**Kick-off memo: cherry tomato harvesting robot**

Cherry tomato growers can't find enough pickers for the summer. A group of them wants to buy a robot that drives along the crop rows, picks ripe cherry tomatoes one by one and fills crates. We will build 30 a year.

**The greenhouse**
- Rows have 50 mm heating pipes as rails, on a 550 mm track, with their tops 15 mm above the concrete path.
- Kerbs 80 mm high and 850 mm apart lead carts onto the pipes.
- 5 to 40 °C, damp, with plant juice and wash water. People walk in the rows.

**What it must do**
- Pick loose fruit of 20 to 30 mm, without stalks or bruises, from 0.9 to 1.6 m above the path and up to 600 mm to either side of the track's middle.
- Carry 0.3 kg of picked fruit at a time to the crates.
- Hold two Euro crates of 400 x 300 x 220 mm, 300 N together when full.
- Drive at 0.4 m/s or more.
- Work eight hours on a charge at 150 W on average. The growers' chargers suit 25.6 V batteries.

**Limits**
- Parked: 1.05 m wide, 1.7 m long, 2.5 m high. Empty mass 130 kg.
- One person moves it to the next row without lifting it, and gets it out of a row when its battery is dead.
- It stops before it touches a person ahead or behind, and has a stop button at each end.
- Any low cover at its sides bears a knee or foot of 800 N.

**Cost and shop**
Aim for 30,000 euros in parts and labour. We are a small builder of greenhouse machinery. There is no money for hard moulds, and two fitters assemble every machine, so repeated parts and few special tools matter.

---

**What the brief asks in numbers**

I plan with 116 kg empty plus 300 N of crates, about 1,440 N. That is 360 N a wheel on average, and I allow 500 N for an uneven path and the mast's overhang; the load on each wheel is to be weighed. Everything that rises with the picker gets 20 kg, of which 9 kg lies beyond the shoulder. These masses are estimates until the parts are weighed.

**1. Reaching both rows from one narrow cart**

An arm that bends in a vertical plane carries its own weight: 9 kg at 0.4 m is 35 N m. A plain slide that reaches 600 mm is itself over 600 mm long and would have to pass through to the other side. I choose three upright axes on a lift, so gravity loads no arm motor.

- Two links of 250 mm fold over each other, with the forearm a level lower, so the elbow swings to either side.
- At the elbow's limit of 160° from folded, shoulder and wrist are 2 x 250 x sin 80° = 492 mm apart. The cup is 195 mm further, so reach is 687 mm.
- Shoulder: 9 kg with a radius of gyration of 0.45 m is 1.8 kg m². Its rated 8 N m reaches 180°/s in 0.7 s; 20 N m is available at peak.
- Elbow: 6 kg at 0.25 m is 0.38 kg m². Its rated 4 N m gives 11 rad/s².
- Wrist: 3 kg at 0.12 m is 0.043 kg m². Here 2 N m gives 46 rad/s², so a cheaper 20 W unit serves.
- One crossed roller ring per joint takes the tilting moment, at the shoulder 9 x 9.81 x 0.4 = 35 N m.

**2. Raising the picker without losing the crate bay**

A scissor lift would stand where the crates go. A mast at the rear leaves the bay free. A size 20 rail and a toothed belt give 1,008 mm of travel, and the middle of the picking belts moves from 770 to 1,778 mm above the path.

The motor gives 5.8 N m / 19.1 mm = 304 N, and I rate the lift at 280 N. The moving 20 kg weighs 196 N. The brake holds 1.3 x 10 / 0.0191 = 680 N.

At the bottom the tray enters a crate, so fruit falls about 110 mm to an empty crate's floor.

**3. Taking fruit off the stalk**

Scissors leave a stalk. Suction needs a pump, and 100 W would use two thirds of the average power. Two belts roll the fruit off instead. Gears of 43 and 27 teeth run one belt 1.6 times as fast as the other, at 0.29 and 0.18 m/s, which twists the fruit as it is pulled.

Each belt runs round a finger. Springs close the fingers and a cam only opens them, so the servo can't crush fruit. On a 25 mm fruit the spring pulls 25 N at 39 mm from the pivot, which is 6.8 N at the nose, 143 mm out. Holding both fingers open asks at most 2 x 33 N x 8.4 mm = 0.55 N m of a servo rated at 0.7. The fruit drops through a cup into a tray with a flap.

**4. Pipes, path and the next row**

Nylon rollers have 100 mm treads and 130 mm flanges. The flanges are 15 mm deeper than the treads, the height of the pipes, so the cart doesn't drop when it leaves them.

- Worst for the driven 20 mm stainless axle is running on the flanges at the rated 12 N m. The wheels bend it upright by 500 N x 145 mm = 73 N m. The chain's pull of 12 N m / 25.7 mm = 467 N and the wheels' thrust add about 81 N m lengthwise. Together, 109 N m on the keyed section's 642 mm³ gives about 170 MPa. The motor's 30 N m peak would double that, so I set the drive's limit to 12 N m. The keyway's notch still about doubles the 170 MPa, and stainless bar bears only some 240 MPa in endless turning. Unless the turns at full torque prove few enough, the axle must grow to 25 mm, with its bearings and hubs.
- The travel drive gives 12 N m / 50 mm = 240 N on the pipes. Rolling at 3% and reaching 0.5 m/s in one second need about 117 N.
- White corner rollers, 828 mm over their outsides, meet the kerbs.

A separate trolley would mean lifting the robot. Four castors on two coupled rockers do it instead. A ram lowers them and raises the flanges 9.5 mm, less up to 3 mm on the left, where the rockers twist. It needs 1,440 N x 132 / 142 = 1,340 N and has 2,000 N. Raised castors clear the pipes by 9 mm. A pull knob frees the travel brake on a dead cart.

**5. A frame that two fitters can build**

Bolted aluminium profile needs many brackets. Welded 30 x 30 x 2 mm S235 tube is cheaper. A hard stop of 2 m/s² on 35 kg of mast and lift, 1.2 m up, adds 84 N m to 96 N m from its overhang behind the axle. Each side rail takes half: 90 N m / 1,865 mm³ = 48 MPa, a fifth of the yield point. A stay ties the mast to both bay walls. The 14 kg battery sits at the other end as a counterweight.

**6. Covers without hard moulds**

Vacuum-formed ABS needs one tool for both ends and one for both side pods. Bearers of bent sheet under the pods are there to take a foot. The deck is a pan that drains at the rear, behind the electrics.

**7. Power, cables and stopping**

The battery holds 25.6 V x 60 Ah = 1,536 Wh, against 1,200 Wh for a shift. An energy chain carries the cables up the mast, and a slip ring in each hollow joint keeps them from twisting. A scanner at each end has a 1.1 m field. The axes ramp down, and 0.5 s later the relay cuts the drives and the brakes close. At 0.5 m/s the cart covers at most 0.25 m in that time. On the path, rolling on its flanges, the same motor speed gives 0.65 m/s and 0.33 m. The brake's run-out comes on top and is to be measured.

**Making**
- Frame, rockers: sawn tube and laser-cut plate, welded, then powder coated. Pivot holes are reamed after welding.
- Walls, deck, electrics tray, mast covers: laser-cut and bent aluminium.
- Links, carriage, head plate: milled 6061. Both links are one part, which saves programs and fixtures.
- Joint housings, spindles, rail rollers: turned.
- Hood, fingers, fruit tray, corner blocks: printed PA12, with no tooling.
- Bought: motors, actuators, bearings, belts, castors, ram, battery, computer, cameras, safety parts.

**Assembly and service**
1. Fit rockers, castors, ram, axles and travel drive to the coated frame. Tension the chain with the jack screw and clamp the motor slide.
2. Build the mast core with its rail, stand it on its pad, then add lift drive, carriage, belt and energy chain.
3. Fit the loaded electrics tray, battery, bay walls, mast stay and pod bearers.
4. Add the arm joint by joint, plugging each harness before its lid closes, then the head.
5. Fit hood, mast covers, deck, end skins and pods.

With a pod and its bearer off, windows in the bay walls open onto the electrics. Once the head's lower covers are off and its cable is unplugged and cut loose from its post, four screws release it from the wrist.

**Check against the brief**
- Width 926 of 1,050 mm over screw heads, length 1,486 of 1,700 mm over the front buttons, height 2,262 of 2,500 mm on the castors: met.
- Mass: budget 100 kg. The sum of parts is nearer 116 kg with empty crates. Both are under 130 kg; to be weighed.
- Picking height 770 to 1,778 mm for 900 to 1,600, reach 687 mm for 600: met.
- Pipes and kerbs: met on a level path, but the skirt clears the kerbs by only 10 mm. The growers' kerbs are to be measured, and the skirt trimmed higher if they need it.
- Speed 0.50 m/s for 0.4: met if the gearhead turns at 95 rev/min, to be confirmed from its data sheet. Grip on wet pipes: to be tested.
- Two crates: they fit, taking 300 x 825 mm of about 420 x 900. Their 300 N is 50 N for each of six deck screws; how far the 2 mm deck sags is to be tested.
- 0.3 kg in the tray: to be tested.
- Eight hours at 25.6 V: met with a new battery if the average stays at 150 W, which is to be tested. Aged to 80% it holds 1,229 Wh, so a shift at 5 °C needs a trial too.
- Clean, unbruised picking: to be tested.
- Moving by one person, also with a dead battery: provided for; pushing effort to be tested.
- Stopping for people: to be tested.
- A stop button at each end: met. Both are 618 mm above the path, in the recesses of the console and the rear cover. On the button plate, at 150 mm, the front one would ask for a stoop or a foot. A keyboard on the console would cover it, so a touch screen takes the keyboard's place; its use with wet gloves is to be tested.
- 800 N on a pod: to be tested. I expect the roof to sink about 7 mm.
- Damp and 5 to 40 °C: to be tested.
- 30,000 euros: not costed; parts and the two fitters' hours are to be priced for 30 a year. Shared links and joints, two forming tools, printed parts and the small wrist drive serve it.

A need that is missed, and a risk I don't accept: no sensor sees hands in the crate bay, so the lift only limits its speed and force there. I won't release the robot until a safeguard there stops the lift and arm before they can trap a hand. Still to be worked out are which sensor can watch the open bay without taking crates or the picker for hands, and how early it must see a hand for the lift and arm to stop in time. The model lacks this safeguard.

Also open: with the arm folded, only the controller keeps the wrist within about 135° to miss the mast, as its stops stand at 170°. Whether closer stops leave the head enough movement must be worked out before release.

A trade-off I accept: the guide rollers' bolt heads clear the path by 24 mm.

design.py (build123d, millimetres) builds the pieces and their assembly, and ends with product, the parts list, where each made piece names the folder of its shop programs. Its other words: bodies: what moves as one, the first standing still; joins: how the copies of a body hold; joints: a tree, each at 0 in the pose drawn; holds_by: the pair that keeps a setting, or hand, or load; flexible: thin and springy; stops: copies that meet at the end of a range; loops: pins that close a linkage; couples: gears, screws, belts and cables; followers: pushed along until they touch; rolls: how it runs on the floor; springs: their two ends; cables: drawn only; order: each copy with the way it comes from, and how far; show: about six seconds of the product at work; along: threaded on before the wire is fixed; prop: only held or worked on; bends: pressed aside as the other moves; in_place: wound, tied or threaded where it sits; carries: the load of its use; yearly: how many are made in a year; spec: the ratings, loads, sizes and flows of such a product; drives: what moves each axis; tools: tool points with their payload; harnesses: wires and cables with their ends, holds and runs, cut to length. Part 1 of 7:

FILE: design.py
"""Cherry tomato harvesting robot: a pipe-rail cart with a mast, a folding arm and a belt picker."""

import math
from functools import cache

from build123d import *


# ---- Skin of the cart: x across the rails, y from the console to the mast, z up
LENGTH, HALF_WIDTH, SKIRT_Z = 1480, 460, 90
MIDDLE = LENGTH / 2
WAIST_Z, POD_EDGE_Z, RIM_Z = 315, 234, 680
BAY_HALF, SEAM_X, SEAM_GAP, BAY_Y = 215, 217, 1, 285
NOSE_R, NOSE_Z, CROWN_R = 690, 170, 1200  # both ends are barrels about a cross axis
SHELL, SHELL_EDGE_R, POD_EDGE_R, CHIN = 3, 7, 16, 0.3
CORNER_X, CORNER_R, RETURN_DRAFT, RIM_LEAN = 180, 38, 3, 23
RECESS_HALF, RECESS_Z, RECESS_Y = 157, 618, 252
WALL, BAY_SHEET, WALL_FOOT, WALL_RIM, FLANGE = 2, 1.5, 27, 14, 24
DECK_Z, DECK_SHEET, DECK_LIP, DECK_BUSH = 395, 2, 18, (197, 385)
LEDGE_SIZE, LEDGE_SCREWS, POD_SEAL = (20, 1340, 22), [(MIDDLE + 290 * k, 293) for k in range(-2, 3)], (1200, 9, 4)
BEARER_X, BEARER_LENGTH, BEARER_SCREW_X, BEARER_WINDOWS = 350, 1280, 368, (-515, -420, -325, -110, 0, 110, 325, 420, 515)
BEARER_END_X = BEARER_X + 9
WINDOW_Z, WALL_STEP_Z, SILL_TIE_Y, SILL_TRIM_Y = (194, 293), 220, 245, (880, 360)
DECK_SCREW_Y, DECK_SCREW_Z = (360, MIDDLE, LENGTH - 360), DECK_Z + 12
END_SCREW_Y, END_SCREW_Z = 14, (440, 630)
BRACKET_X, BRACKET_Z, BRACKET_PITCH, BRACKET_Y = 211, 155, 36, (520, LENGTH - 520)
TOP_SCREW_Z, TOP_SCREW_ANGLE = 665, 40
CORNER_BLOCK_HOLES, FILLER_HOLE = [(176, 630), (194, 630)], (50, 664)
PANEL_SIZE, PANEL_Z, PANEL_FACE, PANEL_SCREW_X = (174, 56), 143, -3, 65
BUTTON_Z, START_X, POWER_X = 150, -18, 18
SCREEN_SIZE, SCREEN_LEAN, SADDLE, VESA = (307, 198, 10), 30, 4, 75  # VESA 75, M4
CRATE_SIZE, CRATE_Y, CRATE_RIB = (300, 400, 220), (545, 970), 10  # Euro crates of 400 x 300, lengthwise, with room for a hand on each side
WALL_SWITCH_Y, WALL_SWITCH_Z, RELEASE_BODY = (450, 500, 550, 620), 346, 40  # isolator, mode key, charge socket and brake release, on the left wall
FRONT_STOP_AT, REAR_STOP_AT = (115, 208, RECESS_Z), (115, LENGTH - 208, RECESS_Z)

# ---- Frame and running gear
TUBE, TUBE_WALL, TUBE_R, PLATE, BRACKET = 30, 2, 3, 8, 3
FRAME_Z = 136
FRAME_TOP = FRAME_Z + TUBE
RAIL_X, END_Y, CROSS_Y = 340, 130, (340, 860, 1235)
WALL_NUT_X, TRAY_NUT_X, RIVET_NUT_D = 200, 165, 7
TRACK, TREAD_D, ROLLER_FLANGE_D = 550, 100, 130  # heating pipes of 50 on a 550 track
ROLLER_X, ROLLER_WIDTH, ROLLER_FLANGE = 225, 85, 20
AXLE_D, AXLE_HALF, AXLE_Z, IDLE_Y, DRIVE_Y = 20, 400, ROLLER_FLANGE_D / 2, 450, 1090
KEY, KEY_SEAT, KEY_ROOF, ROLLER_KEY, SPROCKET_KEY = 6, 6.5, 12.8, 50, 22  # DIN 6885 for a shaft of 20
COLLAR_WIDTH, BEARING_BOLTS = 15, 90  # UCFL204
HANGER_X, HANGER_TOP = RAIL_X + TUBE / 2, FRAME_TOP - 11 - AXLE_Z
CHAIN_PITCH, CHAIN_ROLLER, SPROCKET_TEETH, CHAIN_SPAN, CHAIN_RISE = 15.875, 10.16, 10, 9, 10  # 10B-1
SPROCKET_R = CHAIN_PITCH / 2 / math.sin(math.pi / SPROCKET_TEETH)
SPROCKET_X, SPROCKET_WIDTH, SPROCKET_LENGTH, SET_SCREW_Z = 180, 9, 25, 20
MOTOR_X = 158
MOTOR_Y = DRIVE_Y - CHAIN_SPAN * CHAIN_PITCH * math.cos(math.radians(CHAIN_RISE))
MOTOR_Z = AXLE_Z + CHAIN_SPAN * CHAIN_PITCH * math.sin(math.radians(CHAIN_RISE))
SERVO_SQUARE, SERVO_PILOT, SERVO_CIRCLE, SERVO_SHAFT, SERVO_LENGTH = 60, 50, 70, 14, 135
TRAVEL_GEARHEAD, LIFT_GEARHEAD = 80, 65
SLIDE_SCREWS, SLIDE_TRAVEL, SLIDE_FRONT, JACK_SCREW = [(-48, 24), (-48, -22), (48, 38)], (-8, 2), -60, 35  # 3% of wear in the chain takes 6.8 of the travel
JACK_Y = CROSS_Y[1] + TUBE / 2 - MOTOR_Y
GUARD_Y, GUARD_Z, GUARD_WIDTH, GUARD_SCREWS = 892, 25, 49, [(902, 47), (994, 47)]
BRAKE_LEVER, BRAKE_PIVOT, BRAKE_SWING, RELEASE_STROKE = 55, (24, -TRAVEL_GEARHEAD - SERVO_LENGTH - 7), 12, 12
SENSOR_REACH, PIPE_SENSOR_Z, SENSOR_SHELF_Z = 42, 25, 62
SCANNER_SIZE, SCANNER_AT, SCANNER_SCREWS = (160, 37, 43), (0, END_Y + 7, 66), [(-35, 18), (35, 18)]
BATTERY_SIZE, BATTERY_Z, BATTERY_POSTS, BATTERY_POST_Y = (330, 172, 215), 108, (-130, -70), 55
BATTERY_Y = (END_Y + CROSS_Y[0]) / 2

# ---- Transfer castors, drawn raised: lowered, they lift the rollers' flanges 9.5 off the path, and the cart is wheeled to the next row
CASTOR_HEIGHT, CASTOR_WHEEL, CASTOR_TRAIL, CASTOR_STEM = 82, (63, 28), 22, (12, 20)
CASTOR_X, CASTOR_ARM, CASTOR_ARM_WIDTH, CASTOR_SWING = TRACK / 2, 110, 50, 20
ROCKER, ROCKER_WALL, ROCKER_R, ROCKER_Y, ROCKER_Z = 25, 1.5, 2.5, (540, 1180), 85
LUG_X, PIVOT_BUSH, PIVOT_SHOULDER = RAIL_X - TUBE / 2 - PLATE, (12.1, 14, 20, 1), (12, 20)
CRANK_X, CRANK, TIE_CRANK, TIE_ROD, CRANK_PIN = LUG_X - PIVOT_BUSH[3] - 0.2 - PLATE, 144, 100, (16, 4), 10
PIVOT_SHIMS = 4  # picked from 1 to 7 on each cart, for the welded frame's +-3
ROCKER_END_X = PIVOT_SHIMS - CRANK_X
RAM_STROKE, RAM_END_D, RAM_LUG = 50, 24, 6
RAM_X, RAM_Z, RAM_LENGTH = CRANK_X + PLATE / 2, ROCKER_Z + CRANK * math.cos(math.radians(CASTOR_SWING / 2)), ROCKER_Y[1] - CRANK * math.sin(math.radians(CASTOR_SWING / 2)) - CROSS_Y[1]

# ---- Guide rollers
GUIDE_X, GUIDE_D, GUIDE_Z, GUIDE_HEIGHT, GUIDE_JOURNAL = 385, 58, 37, 60, 24  # their bolts' heads clear the path by 24
GREASE_Z, GUIDE_TURNS = 9, (-85, -10, 95, 170)

# ---- Mast
MAST_Y, MAST_HALF, MAST_DEPTH, MAST_R, MAST_SHEET = 1260, 73, 150, 13, 1.5
COVER_Z, CAP_Z, CAP_SIDE, CAP_HEIGHT = 460, 2207, 21, 45
SLOT_HALF, SLOT_Z = 26, (1025, 2160)
PAIR_X, POST_Z, HEAD_SCREW_Z = 10.5, (701, 873), 2198
CORE, CORE_WALL, PORT, PORT_D = 80, 2.5, 65, 6.8  # slotted profile
BACK_SCREW_X, BACK_SCREW_Z = PORT / 2, (720, 1420, 2140)  # in the core's solid corners
T_MOUTH, T_LIP, T_WIDTH, T_DEPTH = 8, 3, 16, 12
CORE_Y = MAST_Y + MAST_DEPTH - MAST_SHEET - CORE / 2
CORE_FACE = CORE_Y - CORE / 2
PAD, FOOT, FOOT_SIZE, FOOT_Y, FOOT_BOLTS, FOOT_DOWEL_X = 10, 12, 200, 1340, (160, 120), 80
FOOT_DOWELS = [(-FOOT_DOWEL_X, -25), (FOOT_DOWEL_X, -25)]
CORE_Z, CORE_TOP, MAST_HEAD = FRAME_TOP + PAD + FOOT, 2191, 16
CAP_SCREWS = [(-30, -60), (30, -60)]
POST_WIDTH, POST_HEIGHT, POST_DEPTH, BUFFER = 40, 50, CORE_FACE - MAST_Y - MAST_SHEET, (20, 35)
POST_TOP, POST_SCREW_Z = 15, (-5, -27)
STAY_Z, STAY_Y, STAY_SCREW_Y = 435, (1205, 1268), (1220, 1253)
GUIDE_RAIL_Z, GUIDE_RAIL_LENGTH, GUIDE_RAIL_PITCH, GUIDE_RAIL_SIZE = 900, 1240, 60, (20, 17.5)  # size 20
RAIL_HOLES = range(20, GUIDE_RAIL_LENGTH, GUIDE_RAIL_PITCH)
BLOCK_SIZE, BLOCK_BOLTS, BLOCK_Z = (44, 30, 77), (32, 36), (39, 139)
LIFT_RANGE = (-619, 389)
PULLEY_TEETH, BELT_PITCH, PULLEY_R, BELT_WIDTH, BELT_BACK, PULLEY_WIDTH = 24, 5, 18.5, 15, 1.7, 18  # HTD 5M
LIFT_PLATE, LIFT_MOTOR_Z, IDLER_Z, SLOT_BOLT_PITCH, IDLER_TOP = 6, 255, 2120, 50, 56
BELT_X = CORE / 2 + LIFT_PLATE + 2
PULLEY_GUARD, PULLEY_GUARD_SCREWS = (52, 33), [(33, -10), (33, 10)]
LIMIT_X, LIMIT_Z = 30, (950, 2082)  # each sees a block's steel 13 before the buffer
E_CHAIN_X, E_CHAIN_SIZE, E_CHAIN_R, E_CHAIN_END, E_CHAIN_FOOT = -56, (26, 20), 30, 30, 6
E_CHAIN_BEND_Z, E_CHAIN_FIXED_Z, E_CHAIN_MOVING_Z = 1290, 1500, 1610

# ---- Carriage and hood
CARRIAGE_Z, CARRIAGE_HEIGHT, CARRIAGE_THICK, HORN_HEIGHT, HORN_X = 1542, 194, 20, 225, 24
CARRIAGE_Y = CORE_FACE - BLOCK_SIZE[1]
CARRIAGE_FACE, BUFFER_Y = CARRIAGE_Y - CARRIAGE_THICK, CARRIAGE_Y - CARRIAGE_THICK / 2
PULLEY_Y = CARRIAGE_FACE + PULLEY_R
E_CHAIN_Y = CARRIAGE_Y + E_CHAIN_SIZE[1] / 2
CLAMP_X, CLAMP_Z, CLAMP_TEETH, TOOTH_GROOVE = 41, 89, 11, (20, 3.3, 2.2)  # grooves for HTD 5M
CLAMP_SPAN = (CLAMP_Z - CLAMP_TEETH * BELT_PITCH / 2 - 0.5, CLAMP_Z + CLAMP_TEETH * BELT_PITCH / 2 + 0.5)  # it ends short of the next tooth
CLAMP_SCREWS = [(CLAMP_X, CLAMP_Z - 14), (CLAMP_X, CLAMP_Z + 14)]
NECK_SIZE, NECK_BOLT_Z, NECK_SCREW_Y, NECK_CHANNEL = (22, 138, 100), (19, 36, 53), (1152, 1192, 1232), (15, 28)
NECK_DOWEL, NECK_DOWEL_HOLE, NECK_DOWEL_Z, NECK_DOWEL_Y = (6, 16), 6.02, (6, 66), (1165, 1219)
SHOULDER_Y, SHOULDER_PLATE_Z, SHOULDER_PLATE, SHOULDER_HALF = MAST_Y - 180, 1653, 12, 56
NECK_Z = SHOULDER_PLATE_Z + SHOULDER_PLATE
BOOM_Y, BOOM_SCREWS, BEAM_SCREW_Y = 712, [(x, y) for x in (-44, 44) for y in (-105, -72)], (-88, 35)
HOOD_Y, HOOD_LENGTH, HOOD_Z, HOOD_HEIGHT, HOOD_HALF, HOOD_BOW, HOOD_ARCH = 690, 190, 1648, 142, (87, 119), 18, 6
PRINT_WALL, HOOD_SCREWS, HOOD_WINDOW_Y, HOOD_UNIT = 2.5, [(30, 35), (30, 88)], (66, 136), (28, 108, 24)
BEAM_COVER_HEIGHT = 128
HUB_SIZE, HUB_Y, HUB_SCREWS, BOOM_TIE, BOOM_TAB = (44, 36, 18), 840, 30, (22, 935), (-26, -61, 50)
NECK_TIE_Y, LINK_TIE_X = -98, 116

# ---- Arm: the two links are alike, and so are the bearings and spindles of the three joints
LINK, LINK_D, LINK_HEIGHT, LINK_EDGE_R, LINK_GAP, UPPER_ARM_Z = 250, 100, 70, 3, 2, 1546
FOREARM_Z = UPPER_ARM_Z - LINK_GAP - LINK_HEIGHT
ELBOW_Y = SHOULDER_Y - LINK
LINK_WALL, LINK_FLOOR, ROOF, REBATE, LID, TOP_LID, LINK_TIP = 5, 6, 8, 3.5, 2, 2.5, 38.5
GASKET, WEEP_HOLES = REBATE - TOP_LID, [(130, 0), (190, 0)]
LID_SCREWS = [(x, s * y) for x, y in ((55, 36), (131, 41.5), (208, 41.5)) for s in (1, -1)] + [(LINK + LINK_TIP + 3.5, 0)]
CAP_LID_SCREWS = [(-42.5, 0), (30, 38), (30, -38)]
HOUSING_D, HOUSING_DROP, SEAT_DROP = 86, 16, 22
SPINDLE_D, JOURNAL_D, HOLLOW, PILOT, OUTPUT_Z, OUTPUT_PILOT, PIN_HOLE = 50, 45, 18, 2, 3, 40, 5.02
FLANGE_CIRCLE = 31.5  # bolt circle and pin of ISO 9409-1-31.5-4-M5
ROLLER_RING, SHIM, RELIEF_D, DRIFT_CIRCLE, DRIFT = (45, 70, 10), 0.2, 72, 66.5, 2.5
LINK_BORE = ROLLER_RING[1] + 0.02
ACTUATOR_CIRCLE, SHOULDER_CIRCLE, SHOULDER_FLANGE = 77, 97, (108, 6)
ELBOW_CASE, WRIST_CASE, SHOULDER_CAP = (70, 38), (62, 30), 26
SLIP_BODY, SLIP_ROTOR, SLIP_HEAD, SLIP_FLANGE, SLIP_BOLTS, SLIP_DRIVER = (16, 28), (8, 7), (22, 24, 16), 2.5, 34, 5  # a capsule slip ring in each hollow shaft
STOP_R, STOP_PIN, STOP_PIN_LENGTH, STOP_DEPTH, STOP_LAND, STOP_LUG = 36.5, 8, 14, 3, 5, 32  # the lug's length is in degrees
PRESS, BEARING_PRESS, PLASTIC_PRESS, RUBBER_PRESS, SEAL_STRETCH = 0.02, 0.01, 0.1, 0.5, 1.2  # interference of pins and bearings in metal, of pins in plastic, of rubber bushes, and of seals
SHOULDER_RANGE, ELBOW_RANGE, WRIST_RANGE = 120, 160, 170
SHOULDER_Z = UPPER_ARM_Z + LINK_HEIGHT + LINK_GAP
SHOULDER_TOP = NECK_Z + SHOULDER_FLANGE[1] - SHOULDER_Z
ACTUATOR_TOPS = {"Shoulder": SHOULDER_TOP + SHOULDER_CAP, "Elbow": LINK_FLOOR + ELBOW_CASE[1], "Wrist": LINK_FLOOR + WRIST_CASE[1]}

# ---- Head, from the wrist axis at the top of its plate; the mouth is toward -y
HEAD_Z, HEAD_BACK, HEAD_HALF, CHEEK_ANGLE, CHEEK_LENGTH, CHEEK = FOREARM_Z - SEAT_DROP, 14, 103, 9, 238, 4
SHORT_CHEEK, CHEEK_KNEE, HEAD_HEIGHT, CHEEK_TUCK, CHEEK_SCREWS = 124, 245, 320, 20, (25, 105, 188)
CHEEK_STAY, CHEEK_RIB = (58, -76), (106, 14)  # a screw into the head body; the long cheek's rib
BODY_DEPTH, BODY_STEP, BODY_FRONT, BODY_NOSE, BODY_BEVEL = 88, -72, -103, 38, (5, 10)
BODY_SCREWS = [(s * x, y) for x, y in ((88, 5), (78, -62)) for s in (1, -1)]
APRON_NOTCH_Z, TIE_POST, TIE_POST_LENGTH = (-102, -170), (-FLANGE_CIRCLE / 2, 0), 50
APRON_SCREWS = [(x, z) for x in (-60, 60) for z in (-22, -62)]
GEAR_MODULE, GEAR_TEETH, GEAR_FACE, GEAR_HUB, BACKLASH = 1, 35, (0.5, 5.5), (18, 12), 0.1
GEAR_PITCH = GEAR_MODULE * GEAR_TEETH
BELT_GEAR_TEETH = (GEAR_TEETH + 8, GEAR_TEETH - 8)  # left, right: the right belt runs 1.6 times as fast, and so twists the fruit off its stalk
FINGER_X, FINGER_Y, FINGER, FINGER_RANGE = 1.5 * GEAR_PITCH, -85, 143, 16
PICK_ROLLER_D, PICK_SHAFT, PICK_BELT, PICK_Z, FINGER_ARM = 12, 6, 2.2, (-110, -15), 5.5
PICK_TEETH, PICK_TOOTH, BELT_LIP = 22, (1.2, 0.75), 0.8  # pulley 2GT: grooves so wide and deep
DRIVE_ROLLER_D = PICK_ROLLER_D + 2 * PICK_TOOTH[1]
NOSE, KNEE, GLIDE, GLIDE_SCREWS = (0, -FINGER), (14, -83), (44, 3), [(0, -36), (0, 36)]  # from nose to knee the belts are parallel on a fruit of 25
NOSE_PIN, NOSE_SLOT, CROWN, SHAFT_FLAT = 8, 4, (0.6, 20), (0.5, 6)
MINI_BEARING, LOWER_BEARING_Z = (6, 13, 5), -121.5
LEVER_KNEE, LEVER_TIP, LEVER_WIDTH = (14, 21.5), (71, 21.5), 15
SPRING_EYE, SPRING_ANCHOR, ANCHOR_REACH, TONGUE, HOOK_HOLE = (28, 33.5), (73, 6), 9, (5.7, 3), 2.4
CAM_R, CAM_THROW, CAM_RANGE, CAM_FLANGE, CAM_TOP, CAM_PIN = 12, 8.4, 180, (28, 11), 24, 4  # the noses close from 89 to 10 apart
HORN_D, HORN_Z, HORN_CIRCLE, SPLINE_TOP, SPLINE_TEETH = 20, (3, 6), 14, 4.5, 25
CAM_Y = FINGER_Y + LEVER_TIP[1] + LEVER_WIDTH / 2 + CAM_R + CAM_THROW
MINI_SERVO, SERVO_OFFSET, SERVO_TAB_Z, SERVO_TAB_PITCH = (30, 13, 28), 8, -8, 36
GRIP_SERVO_SIZE, GRIP_OFFSET, GRIP_TABS, GRIP_TAB_Z, GRIP_SPLINE, GRIP_SERVO_Z = (20, 40, 37), 10, (10, 48), (-10, -7.5), 6, -32.5  # a standard-size servo
HEAD_CAMERA, HEAD_CAMERA_AT = (32, 24, 29), (-16, -59.5)
HEAD_BOARD, HEAD_BOARD_AT, HEAD_BOARD_HOLES = (62, 60), (46, -24, -80), (54, 52)
CUP_AT, CUP_D, CUP_Z, CUP_THROAT, CUP_RIM, GUIDE_FINGER_ANGLE = (6, -195), 76, (-252, -227), 66, 5, 130
TRAY_ROWS = [(-231, 2, 56, -258, -250), (-195, 7, 72, -283, -246), (-150, 16, 80, -304, -230), (-60, 19, 88, -328, -230)]  # y, middle x, width, floor, top
TRAY_SCREWS = [(136, -234), (204, -234), (CHEEK_SCREWS[2], -100)]
RAMP_ROWS, RAMP_TOP, BRIDGE_Y, BRIDGE_Z = [(-215, 36), (-150, 53), (-110, 56)], -200, -112, -250
FLAP_HINGE, FLAP_SERVO_X, FLAP_RANGE = (-80, BRIDGE_Z + 9), 46, 70

# ---- Electrics on their tray: middle x, y, then size
TRAY_HALF, TRAY_SHEET, TRAY_ARM = 184, 2, 44
TRAY_Z = FRAME_TOP + TRAY_SHEET
SUPPLY_X, LOGIC_X = -115, 90
MAIN_FUSE = (SUPPLY_X, 378, (60, 24, 22))
CONTACTORS = [(SUPPLY_X, y, (52, 44, 52)) for y in (430, 495)]
LIMITER = (SUPPLY_X, 536, (60, 24, 16))
FUSE_BLOCK = (SUPPLY_X, 605, (76, 100, 34))
SERVO_DRIVES = [(x, 790, (40, 110, 70)) for x in (-78, -144)]
SAFETY_RELAY = (LOGIC_X, 560, (90, 45, 100))
CONVERTER = (LOGIC_X, 640, (70, 56, 30))
COMPUTER = (LOGIC_X, 775, (96, 150, 62))
CONTROL_BOARD, CONTROL_BOARD_AT, CONTROL_BOARD_HOLES, STANDOFF = (80, 90), (LOGIC_X, 440), (70, 80), 10
UNITS = [MAIN_FUSE, *CONTACTORS, LIMITER, FUSE_BLOCK, *SERVO_DRIVES, SAFETY_RELAY, CONVERTER, COMPUTER]
UNIT_FOOT, UNIT_EAR = 3, 6
UNIT_HOLES = [(x + s * (size[0] / 2 + UNIT_EAR), y) for x, y, size in UNITS for s in (1, -1)]
FAN, FAN_AT, FAN_BOLTS = (60, 25), (-8, 808), 50
TWO_STUDS = (-15, 0), (15, 0)
FUSE_STUDS = (-24, -38), (0, -38), (24, -38)  # logic bank, drive bank, negative bus
LANE_X, TIE_PITCH = 160, 12
MIDDLE_TIES, BUS_TIES, SUPPLY_TIE = [(0, y) for y in (385, 455, 525)], [(0, 600), (0, 665)], (-28, 528)
RIGHT_TIES = [(LANE_X, y) for y in (590, 780, 970, 1160)]
LEFT_TIES, ENCODER_TIES = [(-153, y) for y in (1020, 1080)], [(-166, y) for y in (1040, 1100)]
FRONT_TIE = (-45, 365)
SUPPLY_PINS = ["VIN", "VARM", "GND", "GND"]
MAST_PINS = ["LAMP_RETURN", "LIMIT_LO", "LIMIT_HI", "+24V", "GND", "VARM", "CANH", "CANL", "+24V", "+24V", "GND", "GND"]
BUS_PINS = ["VARM", "GND", "CANH", "CANL"]
PICKER_PINS = ["MOTOR_A", "MOTOR_B", "GND", "+3V3", "ENC_A", "ENC_B"]

CUT, KEEP = Mode.SUBTRACT, Mode.INTERSECT
LOW, BASE, TOP = (Align.MIN,) * 3, (Align.CENTER, Align.CENTER, Align.MIN), (Align.CENTER, Align.CENTER, Align.MAX)
SIDES = (1, -1)
UP, DOWN, RIGHT, LEFT, AHEAD, BEHIND = [0, 0, 1], [0, 0, -1], [1, 0, 0], [-1, 0, 0], [0, -1, 0], [0, 1, 0]

# ---- Sockets of the bought units: plug, middle of the mouth, way out, way along the pins
PLUG_SIZES = {"pluggable 5.08 2": (10.2, 15), "pluggable 5.08 8": (40.6, 15), **{f"pluggable 3.81 {pins}": (3.81 * pins + 0.8, 11) for pins in (4, 6, 8, 18)}, "JST VH 2": (7.9, 8.5), "JST VH 4": (15.8, 8.5),
              "JST XH 2": (7.3, 5.7), "JST XH 3": (9.8, 5.7), "JST XH 4": (12.3, 5.7), "Micro-Fit 2x2": (6.9, 6.9), "Micro-Fit 2x4": (12.9, 6.9), "USB-C": (8.4, 2.6), "D-sub 9": (17, 8.4)}
SMA_JACK = (6.35, 8)  # stands proud, so that the plug's nut can be turned
SOCKETS = {
    "Contactor": {"coil": ("JST VH 4", (26, 0, 28), RIGHT, BEHIND)},
    "Fuse block": {"board": ("pluggable 3.81 4", (38, -36, 20), RIGHT, BEHIND), **{name: ("pluggable 5.08 2", (38, y, 20), RIGHT, BEHIND) for name, y in (("safety", -18), ("shoulder", -2), ("converter", 14), ("castors", 36))},
                   "travel": ("pluggable 5.08 2", (25, 50, 20), BEHIND, RIGHT), "lift": ("pluggable 5.08 2", (-25, 50, 20), BEHIND, RIGHT)},
    "Servo drive": {"supply": ("pluggable 5.08 2", (0, -55, 20), AHEAD, RIGHT), "in": ("JST XH 2", (-9, -55, 56), AHEAD, RIGHT), "out": ("JST XH 2", (9, -55, 56), AHEAD, RIGHT),
                    "sto": ("JST XH 3", (0, -55, 42), AHEAD, RIGHT), "motor": ("pluggable 5.08 8", (9, 55, 30), BEHIND, UP), "encoder": ("D-sub 9", (-9, 55, 35), BEHIND, UP)},
    "Safety relay": {"all": ("pluggable 3.81 18", (-45, -11, 45), LEFT, UP), "drives": ("pluggable 3.81 6", (-45, 11, 80), LEFT, UP), "rear": ("pluggable 3.81 8", (45, 0, 85), RIGHT, BEHIND),
                     "mode": ("pluggable 3.81 6", (-28, 0, 100), UP, BEHIND), "ram": ("pluggable 5.08 2", (0, 22.5, 85), BEHIND, RIGHT)},
    "Converter": {"in": ("pluggable 5.08 2", (-35, -15, 18), LEFT, BEHIND), "out": ("pluggable 5.08 2", (-35, 15, 18), LEFT, BEHIND)},
    "Computer": {"supply": ("pluggable 5.08 2", (-48, -40, 25), LEFT, BEHIND), "bus": ("JST XH 2", (-48, -10, 48), LEFT, BEHIND), "fan": ("JST VH 2", (-48, 50, 48), LEFT, BEHIND),
                 "cameras": ("SMA", (30, 75, 25), BEHIND, RIGHT), "hub": ("JST XH 2", (30, 75, 46), BEHIND, RIGHT), "screen": ("USB-C", (20, -75, 52), AHEAD, RIGHT), "power": ("JST XH 2", (-30, -75, 52), AHEAD, RIGHT), "castors": ("JST XH 3", (48, 30, 50), RIGHT, BEHIND)},
    "Start button": {"all": ("JST XH 2", (0, 0, -36), DOWN, RIGHT)},
    "Power button": {"all": ("JST XH 2", (0, 0, -36), DOWN, RIGHT)},
    "Mode key switch": {"all": ("JST XH 4", (0, 0, -36), DOWN, RIGHT)},
    "Emergency stop": {"all": ("JST XH 4", (0, 0, -46), DOWN, RIGHT)},
    "Camera hub": {**{name: ("SMA", (x, s * HUB_SIZE[1] / 2, 9), (0, s, 0), RIGHT) for name, x, s in (("up", 14, 1), ("head", -14, 1), ("right", 10, -1), ("left", -10, -1))},
                   "supply": ("JST XH 2", (0, HUB_SIZE[1] / 2, 9), BEHIND, RIGHT)},
    "Row camera": {"all": ("SMA", (0, 0, -HOOD_UNIT[2]), DOWN, RIGHT)},
    "Lamp": {"all": ("JST XH 2", (0, 0, -HOOD_UNIT[2]), DOWN, RIGHT)},
    "Head camera": {"all": ("SMA", (-8, HEAD_CAMERA[1], 6), BEHIND, RIGHT)},
    "Shoulder actuator": {name: ("Micro-Fit 2x2", (x, -52, SHOULDER_TOP + 15), AHEAD, RIGHT) for name, x in (("in", 6), ("out", -6))},
    **{f"{joint} actuator": {"all": ("Micro-Fit 2x4", (-42, 0, LINK_FLOOR + 17), LEFT, BEHIND)} for joint in ("Elbow", "Wrist")},
    "Slip ring": {"bus": ("Micro-Fit 2x2", (-SLIP_HEAD[0] / 2, -6, 8), LEFT, BEHIND), "video": ("SMA", (-SLIP_HEAD[0] / 2, 6, 8), LEFT, BEHIND)},
}


# ---- Features that many pieces use
def sin(degrees):
    return math.sin(math.radians(degrees))


def cos(degrees):
    return math.cos(math.radians(degrees))


def tan(degrees):
    return math.tan(math.radians(degrees))


def span(size, middle=0):
    return middle - size / 2, middle + size / 2


def grid(across, along, middle=(0, 0)):
    return [(x, y) for x in span(across, middle[0]) for y in span(along, middle[1])]


def circle_of(diameter, count, start=0):
    return [(diameter / 2 * cos(start + 360 * k / count), diameter / 2 * sin(start + 360 * k / count)) for k in range(count)]


def level(z):
    return Plane.XY.offset(z)


def front(y):
    """An upright plane at y with sketch axes x and z; it faces -y."""
    return Plane.XZ.offset(-y)


def side(x):
    """An upright plane at x with sketch axes y and z; it faces +x."""
    return Plane.YZ.offset(x)


def facing(point, way):
    return Plane(point, z_dir=way).location


def block(x, y, z, mode=Mode.ADD):
    with Locations((min(x), min(y), min(z))):
        Box(abs(x[1] - x[0]), abs(y[1] - y[0]), abs(z[1] - z[0]), align=LOW, mode=mode)


def disc(diameter, z0, z1, at=((0, 0),), mode=Mode.ADD):
    with Locations(*[(x, y, z0) for x, y in at]):
        Cylinder(diameter / 2, z1 - z0, align=BASE, mode=mode)


def holes(places, diameter, depth, mode=CUT):
    """Round holes that start at each place and run against its z."""
    with Locations(*places):
        Cylinder(diameter / 2, depth, align=TOP, mode=mode)


def studs(places, diameter, height):
    with Locations(*places):
        Cylinder(diameter / 2, height, align=BASE)


def countersinks(places, diameter, bore):
    with Locations(*places):
        Cone(bore / 2, diameter / 2, (diameter - bore) / 2, align=TOP, mode=CUT)


def on(plane, points, flip=False):
    return [plane.location * Pos(*p) * Rot(180 * flip, 0, 0) for p in points]


def socket_place(piece, name):
    kind, at, out, row = SOCKETS[piece][name]
    return Plane(at, x_dir=tuple(row), z_dir=tuple(out)).offset(SMA_JACK[1] * (kind == "SMA")).location


def sockets(piece):
    for name, (plug, *_) in SOCKETS.get(piece, {}).items():
        with Locations(socket_place(piece, name)):
            if plug == "SMA":
                Cylinder(SMA_JACK[0] / 2, SMA_JACK[1], align=TOP)
            else:
                Box(*[size + 0.4 for size in PLUG_SIZES[plug]], 7, align=TOP, mode=CUT)


def outline(plane, points, radius=0):
    """A sketch through corner points, all corners rounded alike."""
    if sum(a[0] * b[1] - a[1] * b[0] for a, b in zip(points, [*points[1:], points[0]])) < 0:
        points = points[::-1]
    with BuildSketch(plane) as sketch:
        Polygon(*points, align=None)
        if radius:
            fillet(sketch.vertices(), radius)
    return sketch.sketch


def panel(plane, u, v, radius=0):
    return outline(plane, [(u[0], v[0]), (u[1], v[0]), (u[1], v[1]), (u[0], v[1])], radius)


def turned(profile, mode=Mode.ADD):
    """A body of revolution about z from (diameter, z) corners."""
    revolve(outline(Plane.XZ, [(d / 2, z) for d, z in profile]), Axis.Z, mode=mode)


def bent(plane, points, thickness, radius=None):
    """The section of a sheet with square bends; the metal lies left of the line through the points."""
    radius = radius or thickness
    line = [Vector(*p) for p in points]
    ways = [(b - a).normalized() for a, b in zip(line, line[1:])]
    lefts = [Vector(-w.Y, w.X) * thickness for w in ways]
    other = [p + a + b for p, a, b in zip(line, [Vector(), *lefts], [*lefts, Vector()])]
    with BuildSketch(plane) as sketch:
        Polygon(*line, *other[::-1], align=None)
        for k in range(1, len(line) - 1):
            inner, outer = (other[k], line[k]) if ways[k - 1].cross(ways[k]).Z > 0 else (line[k], other[k])
            for corner, r in ((inner, radius), (outer, radius + thickness)):
                fillet(sketch.vertices().sort_by_distance(corner)[0], r)
    return sketch.sketch


def hexagon(across_flats, z0, z1, mode=Mode.ADD):
    extrude(outline(level(z0), circle_of(across_flats / cos(30), 6)), z1 - z0, mode=mode)


def mirrored(piece):
    with BuildPart() as part:
        add(piece)
        mirror(about=Plane.YZ, mode=Mode.REPLACE)
    return part.part


# ---- Standard parts
CAP_HEADS = {3: (5.5, 2.5), 4: (7, 3), 5: (8.5, 4), 6: (10, 5), 8: (13, 6), 10: (16, 8)}


@cache
def make_cap_screw(d, length):
    head, key = CAP_HEADS[d]
    with BuildPart() as part:
        turned([(0, -length), (d, -length), (d, 0), (head, 0), (head, d), (0, d)])
        hexagon(key, 0.45 * d, d, CUT)
    return part.part


@cache
def make_button_screw(d, length):
    with BuildPart() as part:
        turned([(0, -length), (d, -length), (d, 0), (1.9 * d, 0), (1.9 * d, 0.1 * d), (1.6 * d, 0.32 * d), (0.8 * d, 0.55 * d), (0, 0.55 * d)])
        hexagon(0.62 * d, 0.15 * d, d, CUT)
    return part.part


@cache
def make_sunk_screw(d, length):
    with BuildPart() as part:
        turned([(0, -length), (d, -length), (d, -0.62 * d), (2.24 * d, 0), (0, 0)])
        hexagon(0.62 * d, -0.45 * d, 0, CUT)
    return part.part


@cache
def make_tapping_screw(d, length):
    with BuildPart() as part:
        turned([(0, -length), (0.2 * d, -length), (d, 0.8 * d - length), (d, 0), (1.9 * d, 0), (1.9 * d, 0.48 * d), (1.25 * d, 0.83 * d), (0, 0.83 * d)])
        hexagon(0.6 * d, 0.35 * d, d, CUT)
    return part.part


@cache
def make_set_screw(d, length):
    with BuildPart() as part:
        turned([(0, -length), (0.76 * d, -length), (d, 0.12 * d - length), (d, 0), (0, 0)])
        hexagon(d / 2, -d / 2, 0, CUT)
    return part.part


@cache
def make_hex_bolt(d, length, across_flats, head):
    with BuildPart() as part:
        disc(d, -length, 0)
        hexagon(across_flats, 0, head)
    return part.part


@cache
def make_shoulder_screw(d, shoulder, thread):
    """Its shoulder stands on z = 0; the thread is 2 thinner."""
    with BuildPart() as part:
        turned([(0, -thread), (d - 2, -thread), (d - 2, 0), (d, 0), (d, shoulder), (d + 6, shoulder), (d + 6, shoulder + d - 3), (0, shoulder + d - 3)])
        hexagon(d / 2, shoulder + 3, shoulder + d, CUT)
    return part.part


@cache
def make_nut(d, across_flats, height):
    with BuildPart() as part:
        hexagon(across_flats, 0, height)
        disc(d, 0, height, mode=CUT)
    return part.part


@cache
def make_lock_nut(d, across_flats, height):  # ISO 7040
    with BuildPart() as part:
        hexagon(across_flats, 0, height)
        with Locations((0, 0, height)):
            Cone(0.47 * across_flats, 0.4 * across_flats, 0.3 * d, align=BASE)
        disc(d, 0, height + d, mode=CUT)
    return part.part


@cache
def make_ring(bore, outside, height):
    """A washer, sleeve, stand-off, rivet nut or bearing ring, standing on z = 0."""
    with BuildPart() as part:
        disc(outside, 0, height)
        disc(bore, 0, height, mode=CUT)
    return part.part


@cache
def make_dowel(d, length):
    with BuildPart() as part:
        disc(d, 0, length)
        chamfer(part.edges().filter_by(GeomType.CIRCLE), 0.4)
    return part.part


@cache
def make_insert(d, length):
    with BuildPart() as part:
        turned([(d, -length), (d + 1, -length), (d + 1, 0), (d, 0)])
    return part.part


@cache
def make_clinch_nut(d=4, shank=5.4, body=7.9):
    with BuildPart() as part:
        turned([(d, -0.9), (shank, -0.9), (shank, 0), (body, 0), (body, 2), (d, 2)])
    return part.part


def make_inner_ring(bore, outside, width):
    return make_ring(bore, bore + 0.32 * (outside - bore), width)


@cache
def make_outer_ring(bore, outside, width):
    """The outer ring with the rolling elements and their sunk seals."""
    race, land = bore + 0.32 * (outside - bore) + 0.1, outside - 0.3 * (outside - bore)
    with BuildPart() as part:
        turned([(race, 0.3), (land, 0.3), (land, 0), (outside, 0), (outside, width), (land, width), (land, width - 0.3), (race, width - 0.3)])
    return part.part


@cache
def make_key(length):
    with BuildPart() as part:
        with BuildSketch(level(KEY_SEAT)):
            SlotOverall(length, KEY)
        extrude(amount=KEY)
    return part.part


@cache
def make_slot_nut():
    with BuildPart() as part:
        block(span(T_WIDTH - 1), span(20), (-T_LIP - 6, -T_LIP))
        disc(6, -T_DEPTH, 0, mode=CUT)
    return part.part


# ---- Skin of the cart
NOSE_AXIS = Axis((0, NOSE_R, NOSE_Z), (1, 0, 0))
RIM_PLANE = Plane((0, BAY_Y, RIM_Z), x_dir=(1, 0, 0), z_dir=(0, -cos(RIM_LEAN), sin(RIM_LEAN)))
SCREEN_PLANE = Plane((0, NOSE_R * (1 - cos(SCREEN_LEAN)), NOSE_Z + NOSE_R * sin(SCREEN_LEAN)), x_dir=(1, 0, 0), z_dir=(0, -cos(SCREEN_LEAN), sin(SCREEN_LEAN)))
CORNER_START = math.degrees(math.atan(CORNER_X / CROWN_R))
CORNER_CENTRE = (CORNER_X - CORNER_R * sin(CORNER_START), CORNER_X**2 / (2 * CROWN_R) + CORNER_R * cos(CORNER_START))
END_FOR_END = Pos(0, LENGTH, 0) * Rot(0, 0, 180)


def on_barrel(x, setback, z, sweep):
    """The place on the nose at x and z where the plan outline lies setback behind its tip and is swept back so many degrees."""
    rise = math.degrees(math.asin((z - NOSE_Z) / (NOSE_R - setback)))
    return facing((x, NOSE_R - (NOSE_R - setback) * cos(rise), z), (sin(sweep), -cos(sweep) * cos(rise), cos(sweep) * sin(rise)))


def on_nose(x, z):
    return on_barrel(x, x**2 / (2 * CROWN_R), z, math.degrees(math.atan(x / CROWN_R)))


def corner_point(angle, inset=0):
    return CORNER_CENTRE[0] + (CORNER_R - inset) * sin(angle), CORNER_CENTRE[1] - (CORNER_R - inset) * cos(angle)


def top_screw_place(hand):
    x, setback = corner_point(TOP_SCREW_ANGLE)
    return on_barrel(hand * x, setback, TOP_SCREW_Z, hand * TOP_SCREW_ANGLE)


def nose_bracket_place(hand):
    sweep = math.degrees(math.atan(BRACKET_X / CROWN_R))
    return Pos(on_nose(hand * BRACKET_X, BRACKET_Z).position) * Rot(0, 0, hand * sweep) * Pos(0, CHIN, 0)


NOSE_SPOTS = [end * nose_bracket_place(s) for end in (Location(), END_FOR_END) for s in SIDES]
FLANK_SPOTS = [Pos(s * HALF_WIDTH, y, BRACKET_Z) * Rot(0, 0, s * 90) for s in SIDES for y in BRACKET_Y]
SKIN_SCREWS = [at * Pos(x, sag, 0) * Rot(90, 0, 0) for spots, sag in ((NOSE_SPOTS, 0.05), (FLANK_SPOTS, 0)) for at in spots for x in span(BRACKET_PITCH)]


@cache
def barrel(inset, cornered=False):
    """The body behind the nose: full width, or as narrow as the bay with round corners."""
    half = HALF_WIDTH + 20
    x, y = corner_point(CORNER_START, inset) if cornered else (half, inset + half**2 / (2 * (CROWN_R - inset)))
    back = NOSE_R / 2
    with BuildPart() as part:
        with BuildSketch(level(NOSE_Z), mode=Mode.PRIVATE) as plan:
            with BuildLine():
                Bezier((-x, y), (0, 2 * inset - y), (x, y))
                if cornered:
                    (mx, my), (ex, ey) = corner_point(45, inset), corner_point(90 - RETURN_DRAFT, inset)
                    for s in SIDES:
                        ThreePointArc((s * x, y), (s * mx, my), (s * ex, ey))
                    x, y = ex, ey
                wide = x + (back - y) * tan(RETURN_DRAFT)
                Polyline((x, y), (wide, back), (-wide, back), (-x, y))
            make_face()
        revolve(plan.sketch.rotate(NOSE_AXIS, 30), NOSE_AXIS.reverse(), 110)
    return part.part


@cache
def pod_body(inset, inboard=SEAM_X - 20, bottom=SKIRT_Z - 20):
    """The right pod as a solid, about the middle of the cart's length."""
    slope = (WAIST_Z - POD_EDGE_Z) / (HALF_WIDTH - SEAM_X)
    roof = [(x, WAIST_Z - slope * (x - SEAM_X) - inset * math.hypot(1, slope)) for x in (HALF_WIDTH - inset, inboard)]
    with BuildPart() as waste:
        block((0, HALF_WIDTH + 10), (-10, 200), (-50, WAIST_Z + 50))
        add(barrel(inset + CHIN), mode=CUT)
    end = waste.part.moved(Pos(0, -MIDDLE, 0))
    with BuildPart() as part:
        extrude(outline(Plane.XZ, [(inboard, bottom), (HALF_WIDTH - inset, bottom), *roof]), MIDDLE, both=True)
        add([end, end.mirror(Plane.XZ)], mode=CUT)
        fillet([e for e in part.edges() if e.center().X > inboard + 1 and e.center().Z > bottom + 1], POD_EDGE_R - inset)
    return part.part


@cache
def console_body(inset):
    """The console as a solid that runs on past its trim lines."""
    half, bottom, back = SEAM_X + 30, SKIRT_Z - 30, BAY_Y + 40
    with BuildPart() as recess:
        flare = 120 * tan(5)
        corners = [(RECESS_HALF - 6 + inset, RECESS_Y + inset), (RECESS_HALF - 6 + inset + flare, RECESS_Y + inset - 120)]
        extrude(outline(level(RECESS_Z - inset), [*corners, *[(-x, y) for x, y in corners[::-1]]]), 100)
        fillet([e for e in recess.edges() if e.center().Z < RECESS_Z + 90 and e.center().Y > RECESS_Y - 100], SHELL_EDGE_R + inset)
    with BuildPart() as chin:
        add(barrel(inset + CHIN))
        block((-half, half), (-10, back), (bottom, WAIST_Z - inset), KEEP)
        fillet(chin.edges().group_by(Axis.Z)[-1].sort_by(Axis.Y)[0], POD_EDGE_R - inset)
    with BuildPart() as part:
        add(barrel(inset, True))
        block((-half, half), (-10, back), (bottom, RIM_Z - inset), KEEP)
        add(recess.part, mode=CUT)
        fillet([e for e in sharp_edges(part.part) if e.center().Z > RECESS_Z - 10 and e.center().Y < back - 1], SHELL_EDGE_R - inset)
        add(chin.part)
        if not inset:  # the hot sheet bridges the corner over the waist
            chamfer([e for e in sharp_edges(part.part) if abs(e.center().Z - WAIST_Z) < 0.01 and CORNER_X + 25 < abs(e.center().X) < SEAM_X + 5 and e.center().Y < BAY_Y], 0.6)
    return part.part


def sharp_edges(solid):
    """The edges where two faces meet at an angle."""
    normals = {}
    for face in solid.faces():
        for edge in face.edges():
            normals.setdefault(edge, []).append(face.normal_at(edge @ 0.5))
    return [edge for edge, pair in normals.items() if len(pair) == 2 and pair[0].dot(pair[1]) < cos(10)]


@cache
def make_pod():
    """Vacuum formed; the left and the right pod are alike."""
    with BuildPart() as part:
        add(pod_body(0))
        add(pod_body(SHELL), mode=CUT)
        block((SEAM_X + SEAM_GAP / 2, HALF_WIDTH + 5), span(LENGTH), (SKIRT_Z, RIM_Z), KEEP)
        holes([Pos(0, -MIDDLE, 0) * at * Pos(0, 0, 3) for at in SKIN_SCREWS if at.position.X > SEAM_X], 7, 9)
    return part.part


def in_rim_plane(point):
    local = RIM_PLANE.to_local_coords(Vector(point))
    return local.X, local.Y


SKIRT_ARC = [in_rim_plane(on_nose(x, SKIRT_Z).position) for x in (-SEAM_X - 10, 0, SEAM_X + 10)]
PANEL_WINDOW = ((-54, 58), span(40, in_rim_plane((0, 1, BUTTON_Z - 3))[1]), 10)
MAST_WINDOW = (span(2 * MAST_HALF + 4), (in_rim_plane(on_nose(0, COVER_Z + 2).position)[1], 60), 12)
VESA_PLACES = on(SCREEN_PLANE, grid(VESA, VESA))
PANEL_SCREWS = on(front(PANEL_FACE), [(s * PANEL_SCREW_X, PANEL_Z) for s in SIDES])


@cache
def end_shell():
    """The vacuum formed shell of either end, lying on its rim."""
    with BuildPart() as skin:
        add(console_body(0))
        add(console_body(SHELL), mode=CUT)
        holes([at * Pos(0, 0, 3) for at in SKIN_SCREWS if abs(at.position.X) < SEAM_X and at.position.Y < MIDDLE], 6, 9)
        holes([top_screw_place(s) * Pos(0, 0, 3) for s in SIDES], 5, 9)
    with BuildPart() as part:
        add(RIM_PLANE.to_local_coords(skin.part))
        with BuildSketch():
            with BuildLine():
                ThreePointArc(*SKIRT_ARC)
                Polyline(SKIRT_ARC[2], (SKIRT_ARC[2][0], 20), (SKIRT_ARC[0][0], 20), SKIRT_ARC[0])
            make_face()
            Rectangle(2 * SEAM_X, 2 * LENGTH, mode=KEEP)
        extrude(amount=200, mode=KEEP)
    return part.part


@cache
def make_console():
    into = RIM_PLANE.location.inverse()
    with BuildPart() as part:
        add(end_shell())
        extrude(panel(Plane.XY, *PANEL_WINDOW), 200, mode=CUT)
        holes([into * at for at in VESA_PLACES], 5, 8)
        holes([into * at for at in PANEL_SCREWS], 4.5, 12)
        holes([into * Pos(*FRONT_STOP_AT)], 22.3, SHELL)
    return part.part


@cache
def make_rear_cover():
    with BuildPart() as part:
        add(end_shell())
        extrude(panel(Plane.XY, *MAST_WINDOW), 200, mode=CUT)
        holes([(END_FOR_END * RIM_PLANE.location).inverse() * Pos(*REAR_STOP_AT)], 22.3, SHELL)
    return part.part


def wall_edge(z):
    """The y at which a bay wall meets the console's rim."""
    return BAY_Y + SEAM_GAP - (RIM_Z - z) * tan(RIM_LEAN)


WALL_SCREW_POINTS = [(y, z) for y in (BAY_Y + END_SCREW_Y, LENGTH - BAY_Y - END_SCREW_Y) for z in END_SCREW_Z]
DECK_SCREW_POINTS = [(y, DECK_SCREW_Z) for y in DECK_SCREW_Y]
STAY_SCREW_POINTS = [(y, STAY_Z - 12) for y in STAY_SCREW_Y]

@cache
def make_right_wall():
    edge = [(END_Y + 25, FRAME_TOP - 1), (END_Y + 25, WALL_STEP_Z), (wall_edge(WALL_STEP_Z), WALL_STEP_Z), (wall_edge(RIM_Z - 9), RIM_Z - 9), (wall_edge(RIM_Z), RIM_Z - 9), (wall_edge(RIM_Z), RIM_Z + 1)]
    with BuildPart() as part:
        extrude(bent(Plane.XZ, [(BAY_HALF - WALL_FOOT, FRAME_TOP), (BAY_HALF, FRAME_TOP), (BAY_HALF, RIM_Z), (BAY_HALF - WALL_RIM, RIM_Z)], BAY_SHEET), -LENGTH)
        extrude(outline(Plane.YZ, [*edge, *[(LENGTH - y, z) for y, z in edge[::-1]]]), HALF_WIDTH, mode=KEEP)
        for k in range(4):  # service windows under the pod
            extrude(panel(Plane.YZ, span(240, MIDDLE + (k - 1.5) * 290), WINDOW_Z, 20), HALF_WIDTH, mode=CUT)
        holes(on(side(BAY_HALF), [*WALL_SCREW_POINTS, *DECK_SCREW_POINTS, *STAY_SCREW_POINTS, (SILL_TIE_Y, WINDOW_Z[0] - 7)]), 5, BAY_SHEET)
        holes(on(side(BAY_HALF), LEDGE_SCREWS), 5.4, BAY_SHEET)
        disc(6.5, FRAME_TOP, FRAME_TOP + BAY_SHEET, [(WALL_NUT_X, y) for y in CROSS_Y], CUT)
    return part.part


@cache
def make_left_wall():
    with BuildPart() as part:
        add(mirrored(make_right_wall()))
        holes(on(side(-BAY_HALF + BAY_SHEET), [(y, WALL_SWITCH_Z) for y in WALL_SWITCH_Y]), 22.3, BAY_SHEET)
    return part.part


@cache
def make_end_wall():
    half, top = BAY_HALF - BAY_SHEET, RIM_Z - 2 * BAY_SHEET - 0.5
    with BuildPart() as part:
        extrude(bent(level(DECK_Z + 3), [(-half, FLANGE), (-half, 0), (half, 0), (half, FLANGE)], BAY_SHEET), top - DECK_Z - 3)
        for s in SIDES:  # its foot hangs inside the deck's pan
            block(span(14, s * half), span(4 * FLANGE), (DECK_Z, DECK_Z + FLANGE + 1), CUT)
        holes(on(side(half), [(END_SCREW_Y, z) for z in END_SCREW_Z]), 5.4, 2 * half)
        holes(on(front(0), [(s * x, z) for s in SIDES for x, z in (*CORNER_BLOCK_HOLES, FILLER_HOLE)]), 5, BAY_SHEET)
    return part.part


@cache
def make_deck():
    """A pan over the battery and the electrics; juice and wash water leave by the slots at its rear, behind them."""
    half, end = BAY_HALF - BAY_SHEET, MIDDLE - BAY_Y + 0.5 + DECK_SHEET
    with BuildPart() as part:
        for plane, wide, long, high in ((Plane.XZ, half, end, FLANGE), (Plane.YZ, end, half, DECK_LIP)):
            extrude(bent(plane, [(-wide, high), (-wide, -DECK_SHEET), (wide, -DECK_SHEET), (wide, high)], DECK_SHEET), long - 2 * DECK_SHEET - 1, both=True)
        holes(on(side(half), [(y - MIDDLE, z - DECK_Z) for y, z in DECK_SCREW_POINTS]), 5.4, 2 * half)
        disc(15, -DECK_SHEET, 0, [(DECK_BUSH[0], DECK_BUSH[1] - MIDDLE)], CUT)
        for x in (-70, 0, 70):
            extrude(panel(Plane.XY, span(50, x), span(8, end - 55), 3), -DECK_SHEET, mode=CUT)
    return part.part


@cache
def make_crate_guide():
    """Leads a corner of a crate's foot to its place on the deck."""
    with BuildPart() as part:
        extrude(panel(Plane.XY, (-32, 10), (-32, 10), 3), 11)
        extrude(panel(Plane.XY, (-60, 1), (-60, 1)), 11, taper=-30, mode=CUT)
    return part.part


def under_roof(x):
    slope = (WAIST_Z - POD_EDGE_Z) / (HALF_WIDTH - SEAM_X)
    return WAIST_Z - slope * (x - SEAM_X) - SHELL * math.hypot(1, slope)


LEDGE_Z = under_roof(BAY_HALF + LEDGE_SIZE[0])


@cache
def make_pod_ledge():
    """Carries the pod's upper edge, and its seal."""
    wide, long, high = LEDGE_SIZE
    with BuildPart() as part:
        extrude(bent(Plane.XZ, [(BAY_HALF + wide, LEDGE_Z), (BAY_HALF, LEDGE_Z), (BAY_HALF, LEDGE_Z - high)], BAY_SHEET), long / 2, both=True)
        holes(on(side(BAY_HALF + BAY_SHEET), [(y - MIDDLE, z) for y, z in LEDGE_SCREWS]), 5, BAY_SHEET)
    return part.part


@cache
def make_pod_seal():  # the pod's edge squeezes it by a third
    with BuildPart() as part:
        block((BAY_HALF, BAY_HALF + POD_SEAL[2]), span(POD_SEAL[0]), (LEDGE_Z, LEDGE_Z + POD_SEAL[1]))
    return part.part


@cache
def make_pod_bearer():
    """Stands on both end tubes and two cover brackets, and takes a knee or foot on the pod's roof."""
    foot, top = FRAME_TOP + BRACKET, math.floor(under_roof(BEARER_X))
    with BuildPart() as part:
        extrude(bent(Plane.XZ, [(BEARER_X - 16, top - 1), (BEARER_X, top - 1), (BEARER_X, foot), (BEARER_SCREW_X + 10, foot)], BAY_SHEET), BEARER_LENGTH / 2, both=True)
        holes(on(side(BEARER_X + BAY_SHEET), [(y, (foot + top) / 2) for y in BEARER_WINDOWS]), 56, BAY_SHEET)
        disc(5, foot, foot + BAY_SHEET, [(BEARER_SCREW_X, y - MIDDLE) for y in BRACKET_Y], CUT)
        disc(7, foot, foot + BAY_SHEET, [(BEARER_END_X, y) for y in span(LENGTH - 2 * END_Y)], CUT)
    return part.part


@cache
def make_cable_bush():  # its slit is left out
    with BuildPart() as part:
        turned([(4, -5), (14.4, -5), (15.8, -DECK_SHEET), (15, -DECK_SHEET), (15, 0), (19, 0), (19, 1.5), (8, 4), (4, 4)])
    return part.part


@cache
def make_right_corner_block():
    """Carries a top screw of the console on the end wall."""
    seat = top_screw_place(1) * Pos(0, 0, -SHELL - 0.4)
    with BuildPart() as part:
        block((168, 202), (BAY_Y - 14, BAY_Y), (RIM_Z - 57, RIM_Z - 24))
        block((186, 200), (BAY_Y - 38, BAY_Y), (RIM_Z - 40, RIM_Z - 20))
        holes([seat], 10, 16, Mode.ADD)
        holes([seat], 5, 9)
        holes(on(front(BAY_Y - 14), CORNER_BLOCK_HOLES), 3.3, 14)
    return part.part


@cache
def make_left_corner_block():
    return mirrored(make_right_corner_block())


@cache
def make_ledge_filler():
    """Closes the rear cover's slot between the bay and the mast."""
    spots = on(front(0), [(s * FILLER_HOLE[0], FILLER_HOLE[1] - RIM_Z) for s in SIDES])
    with BuildPart() as part:
        block(span(2 * MAST_HALF + 2), (0, MAST_Y - LENGTH + BAY_Y - 1), (RECESS_Z - RIM_Z, 0))
        fillet(part.edges().group_by(Axis.Z)[-1].filter_by(Axis.X), 3)
        block(span(2 * (MAST_HALF + 1 - PRINT_WALL)), (PRINT_WALL, 100), (-100, -PRINT_WALL), CUT)
        holes(spots, 11, 14, Mode.ADD)
        holes(spots, 3.3, 14)
    return part.part


@cache
def make_cover_bracket():
    """Lies on the frame; its lip hangs behind the skin, whose inner face is at y = 0."""
    top = FRAME_TOP + BRACKET - BRACKET_Z
    with BuildPart() as part:
        extrude(bent(Plane.YZ, [(116, top), (0, top), (0, -10)], BRACKET), BRACKET_PITCH / 2 + 8, both=True)
        holes(on(front(0), [(x, 0) for x in span(BRACKET_PITCH)]), 6.4, BRACKET)
        holes(on(level(top), [(0, HALF_WIDTH - SHELL - BEARER_SCREW_X)]), 4, BRACKET)
    return part.part


@cache
def make_bracket_gusset():
    root, top = HALF_WIDTH - SHELL - HANGER_X, FRAME_TOP - BRACKET_Z
    with BuildPart() as part:
        extrude(outline(side(6), [(8, top), (root, top), (root, top - TUBE + TUBE_R), (8, top - 8)]), BRACKET)
    return part.part


@cache
def make_button_plate():
    with BuildPart() as part:
        with BuildSketch(front(PANEL_FACE)):
            with Locations((0, PANEL_Z)):
                SlotOverall(*PANEL_SIZE)
        extrude(amount=-12)
        fillet(part.faces().sort_by(Axis.Y)[0].edges(), 1.5)
        add(barrel(0), mode=CUT)
        for x, d in ((START_X, 19.3), (POWER_X, 19.3)):  # clear the buttons' necks of 19
            holes(on(front(PANEL_FACE), [(x, BUTTON_Z)]), d, 12)
            holes(on(front(-0.2), [(x, BUTTON_Z)]), d + 11, 12)
        holes(PANEL_SCREWS, 4, 12)
    return part.part
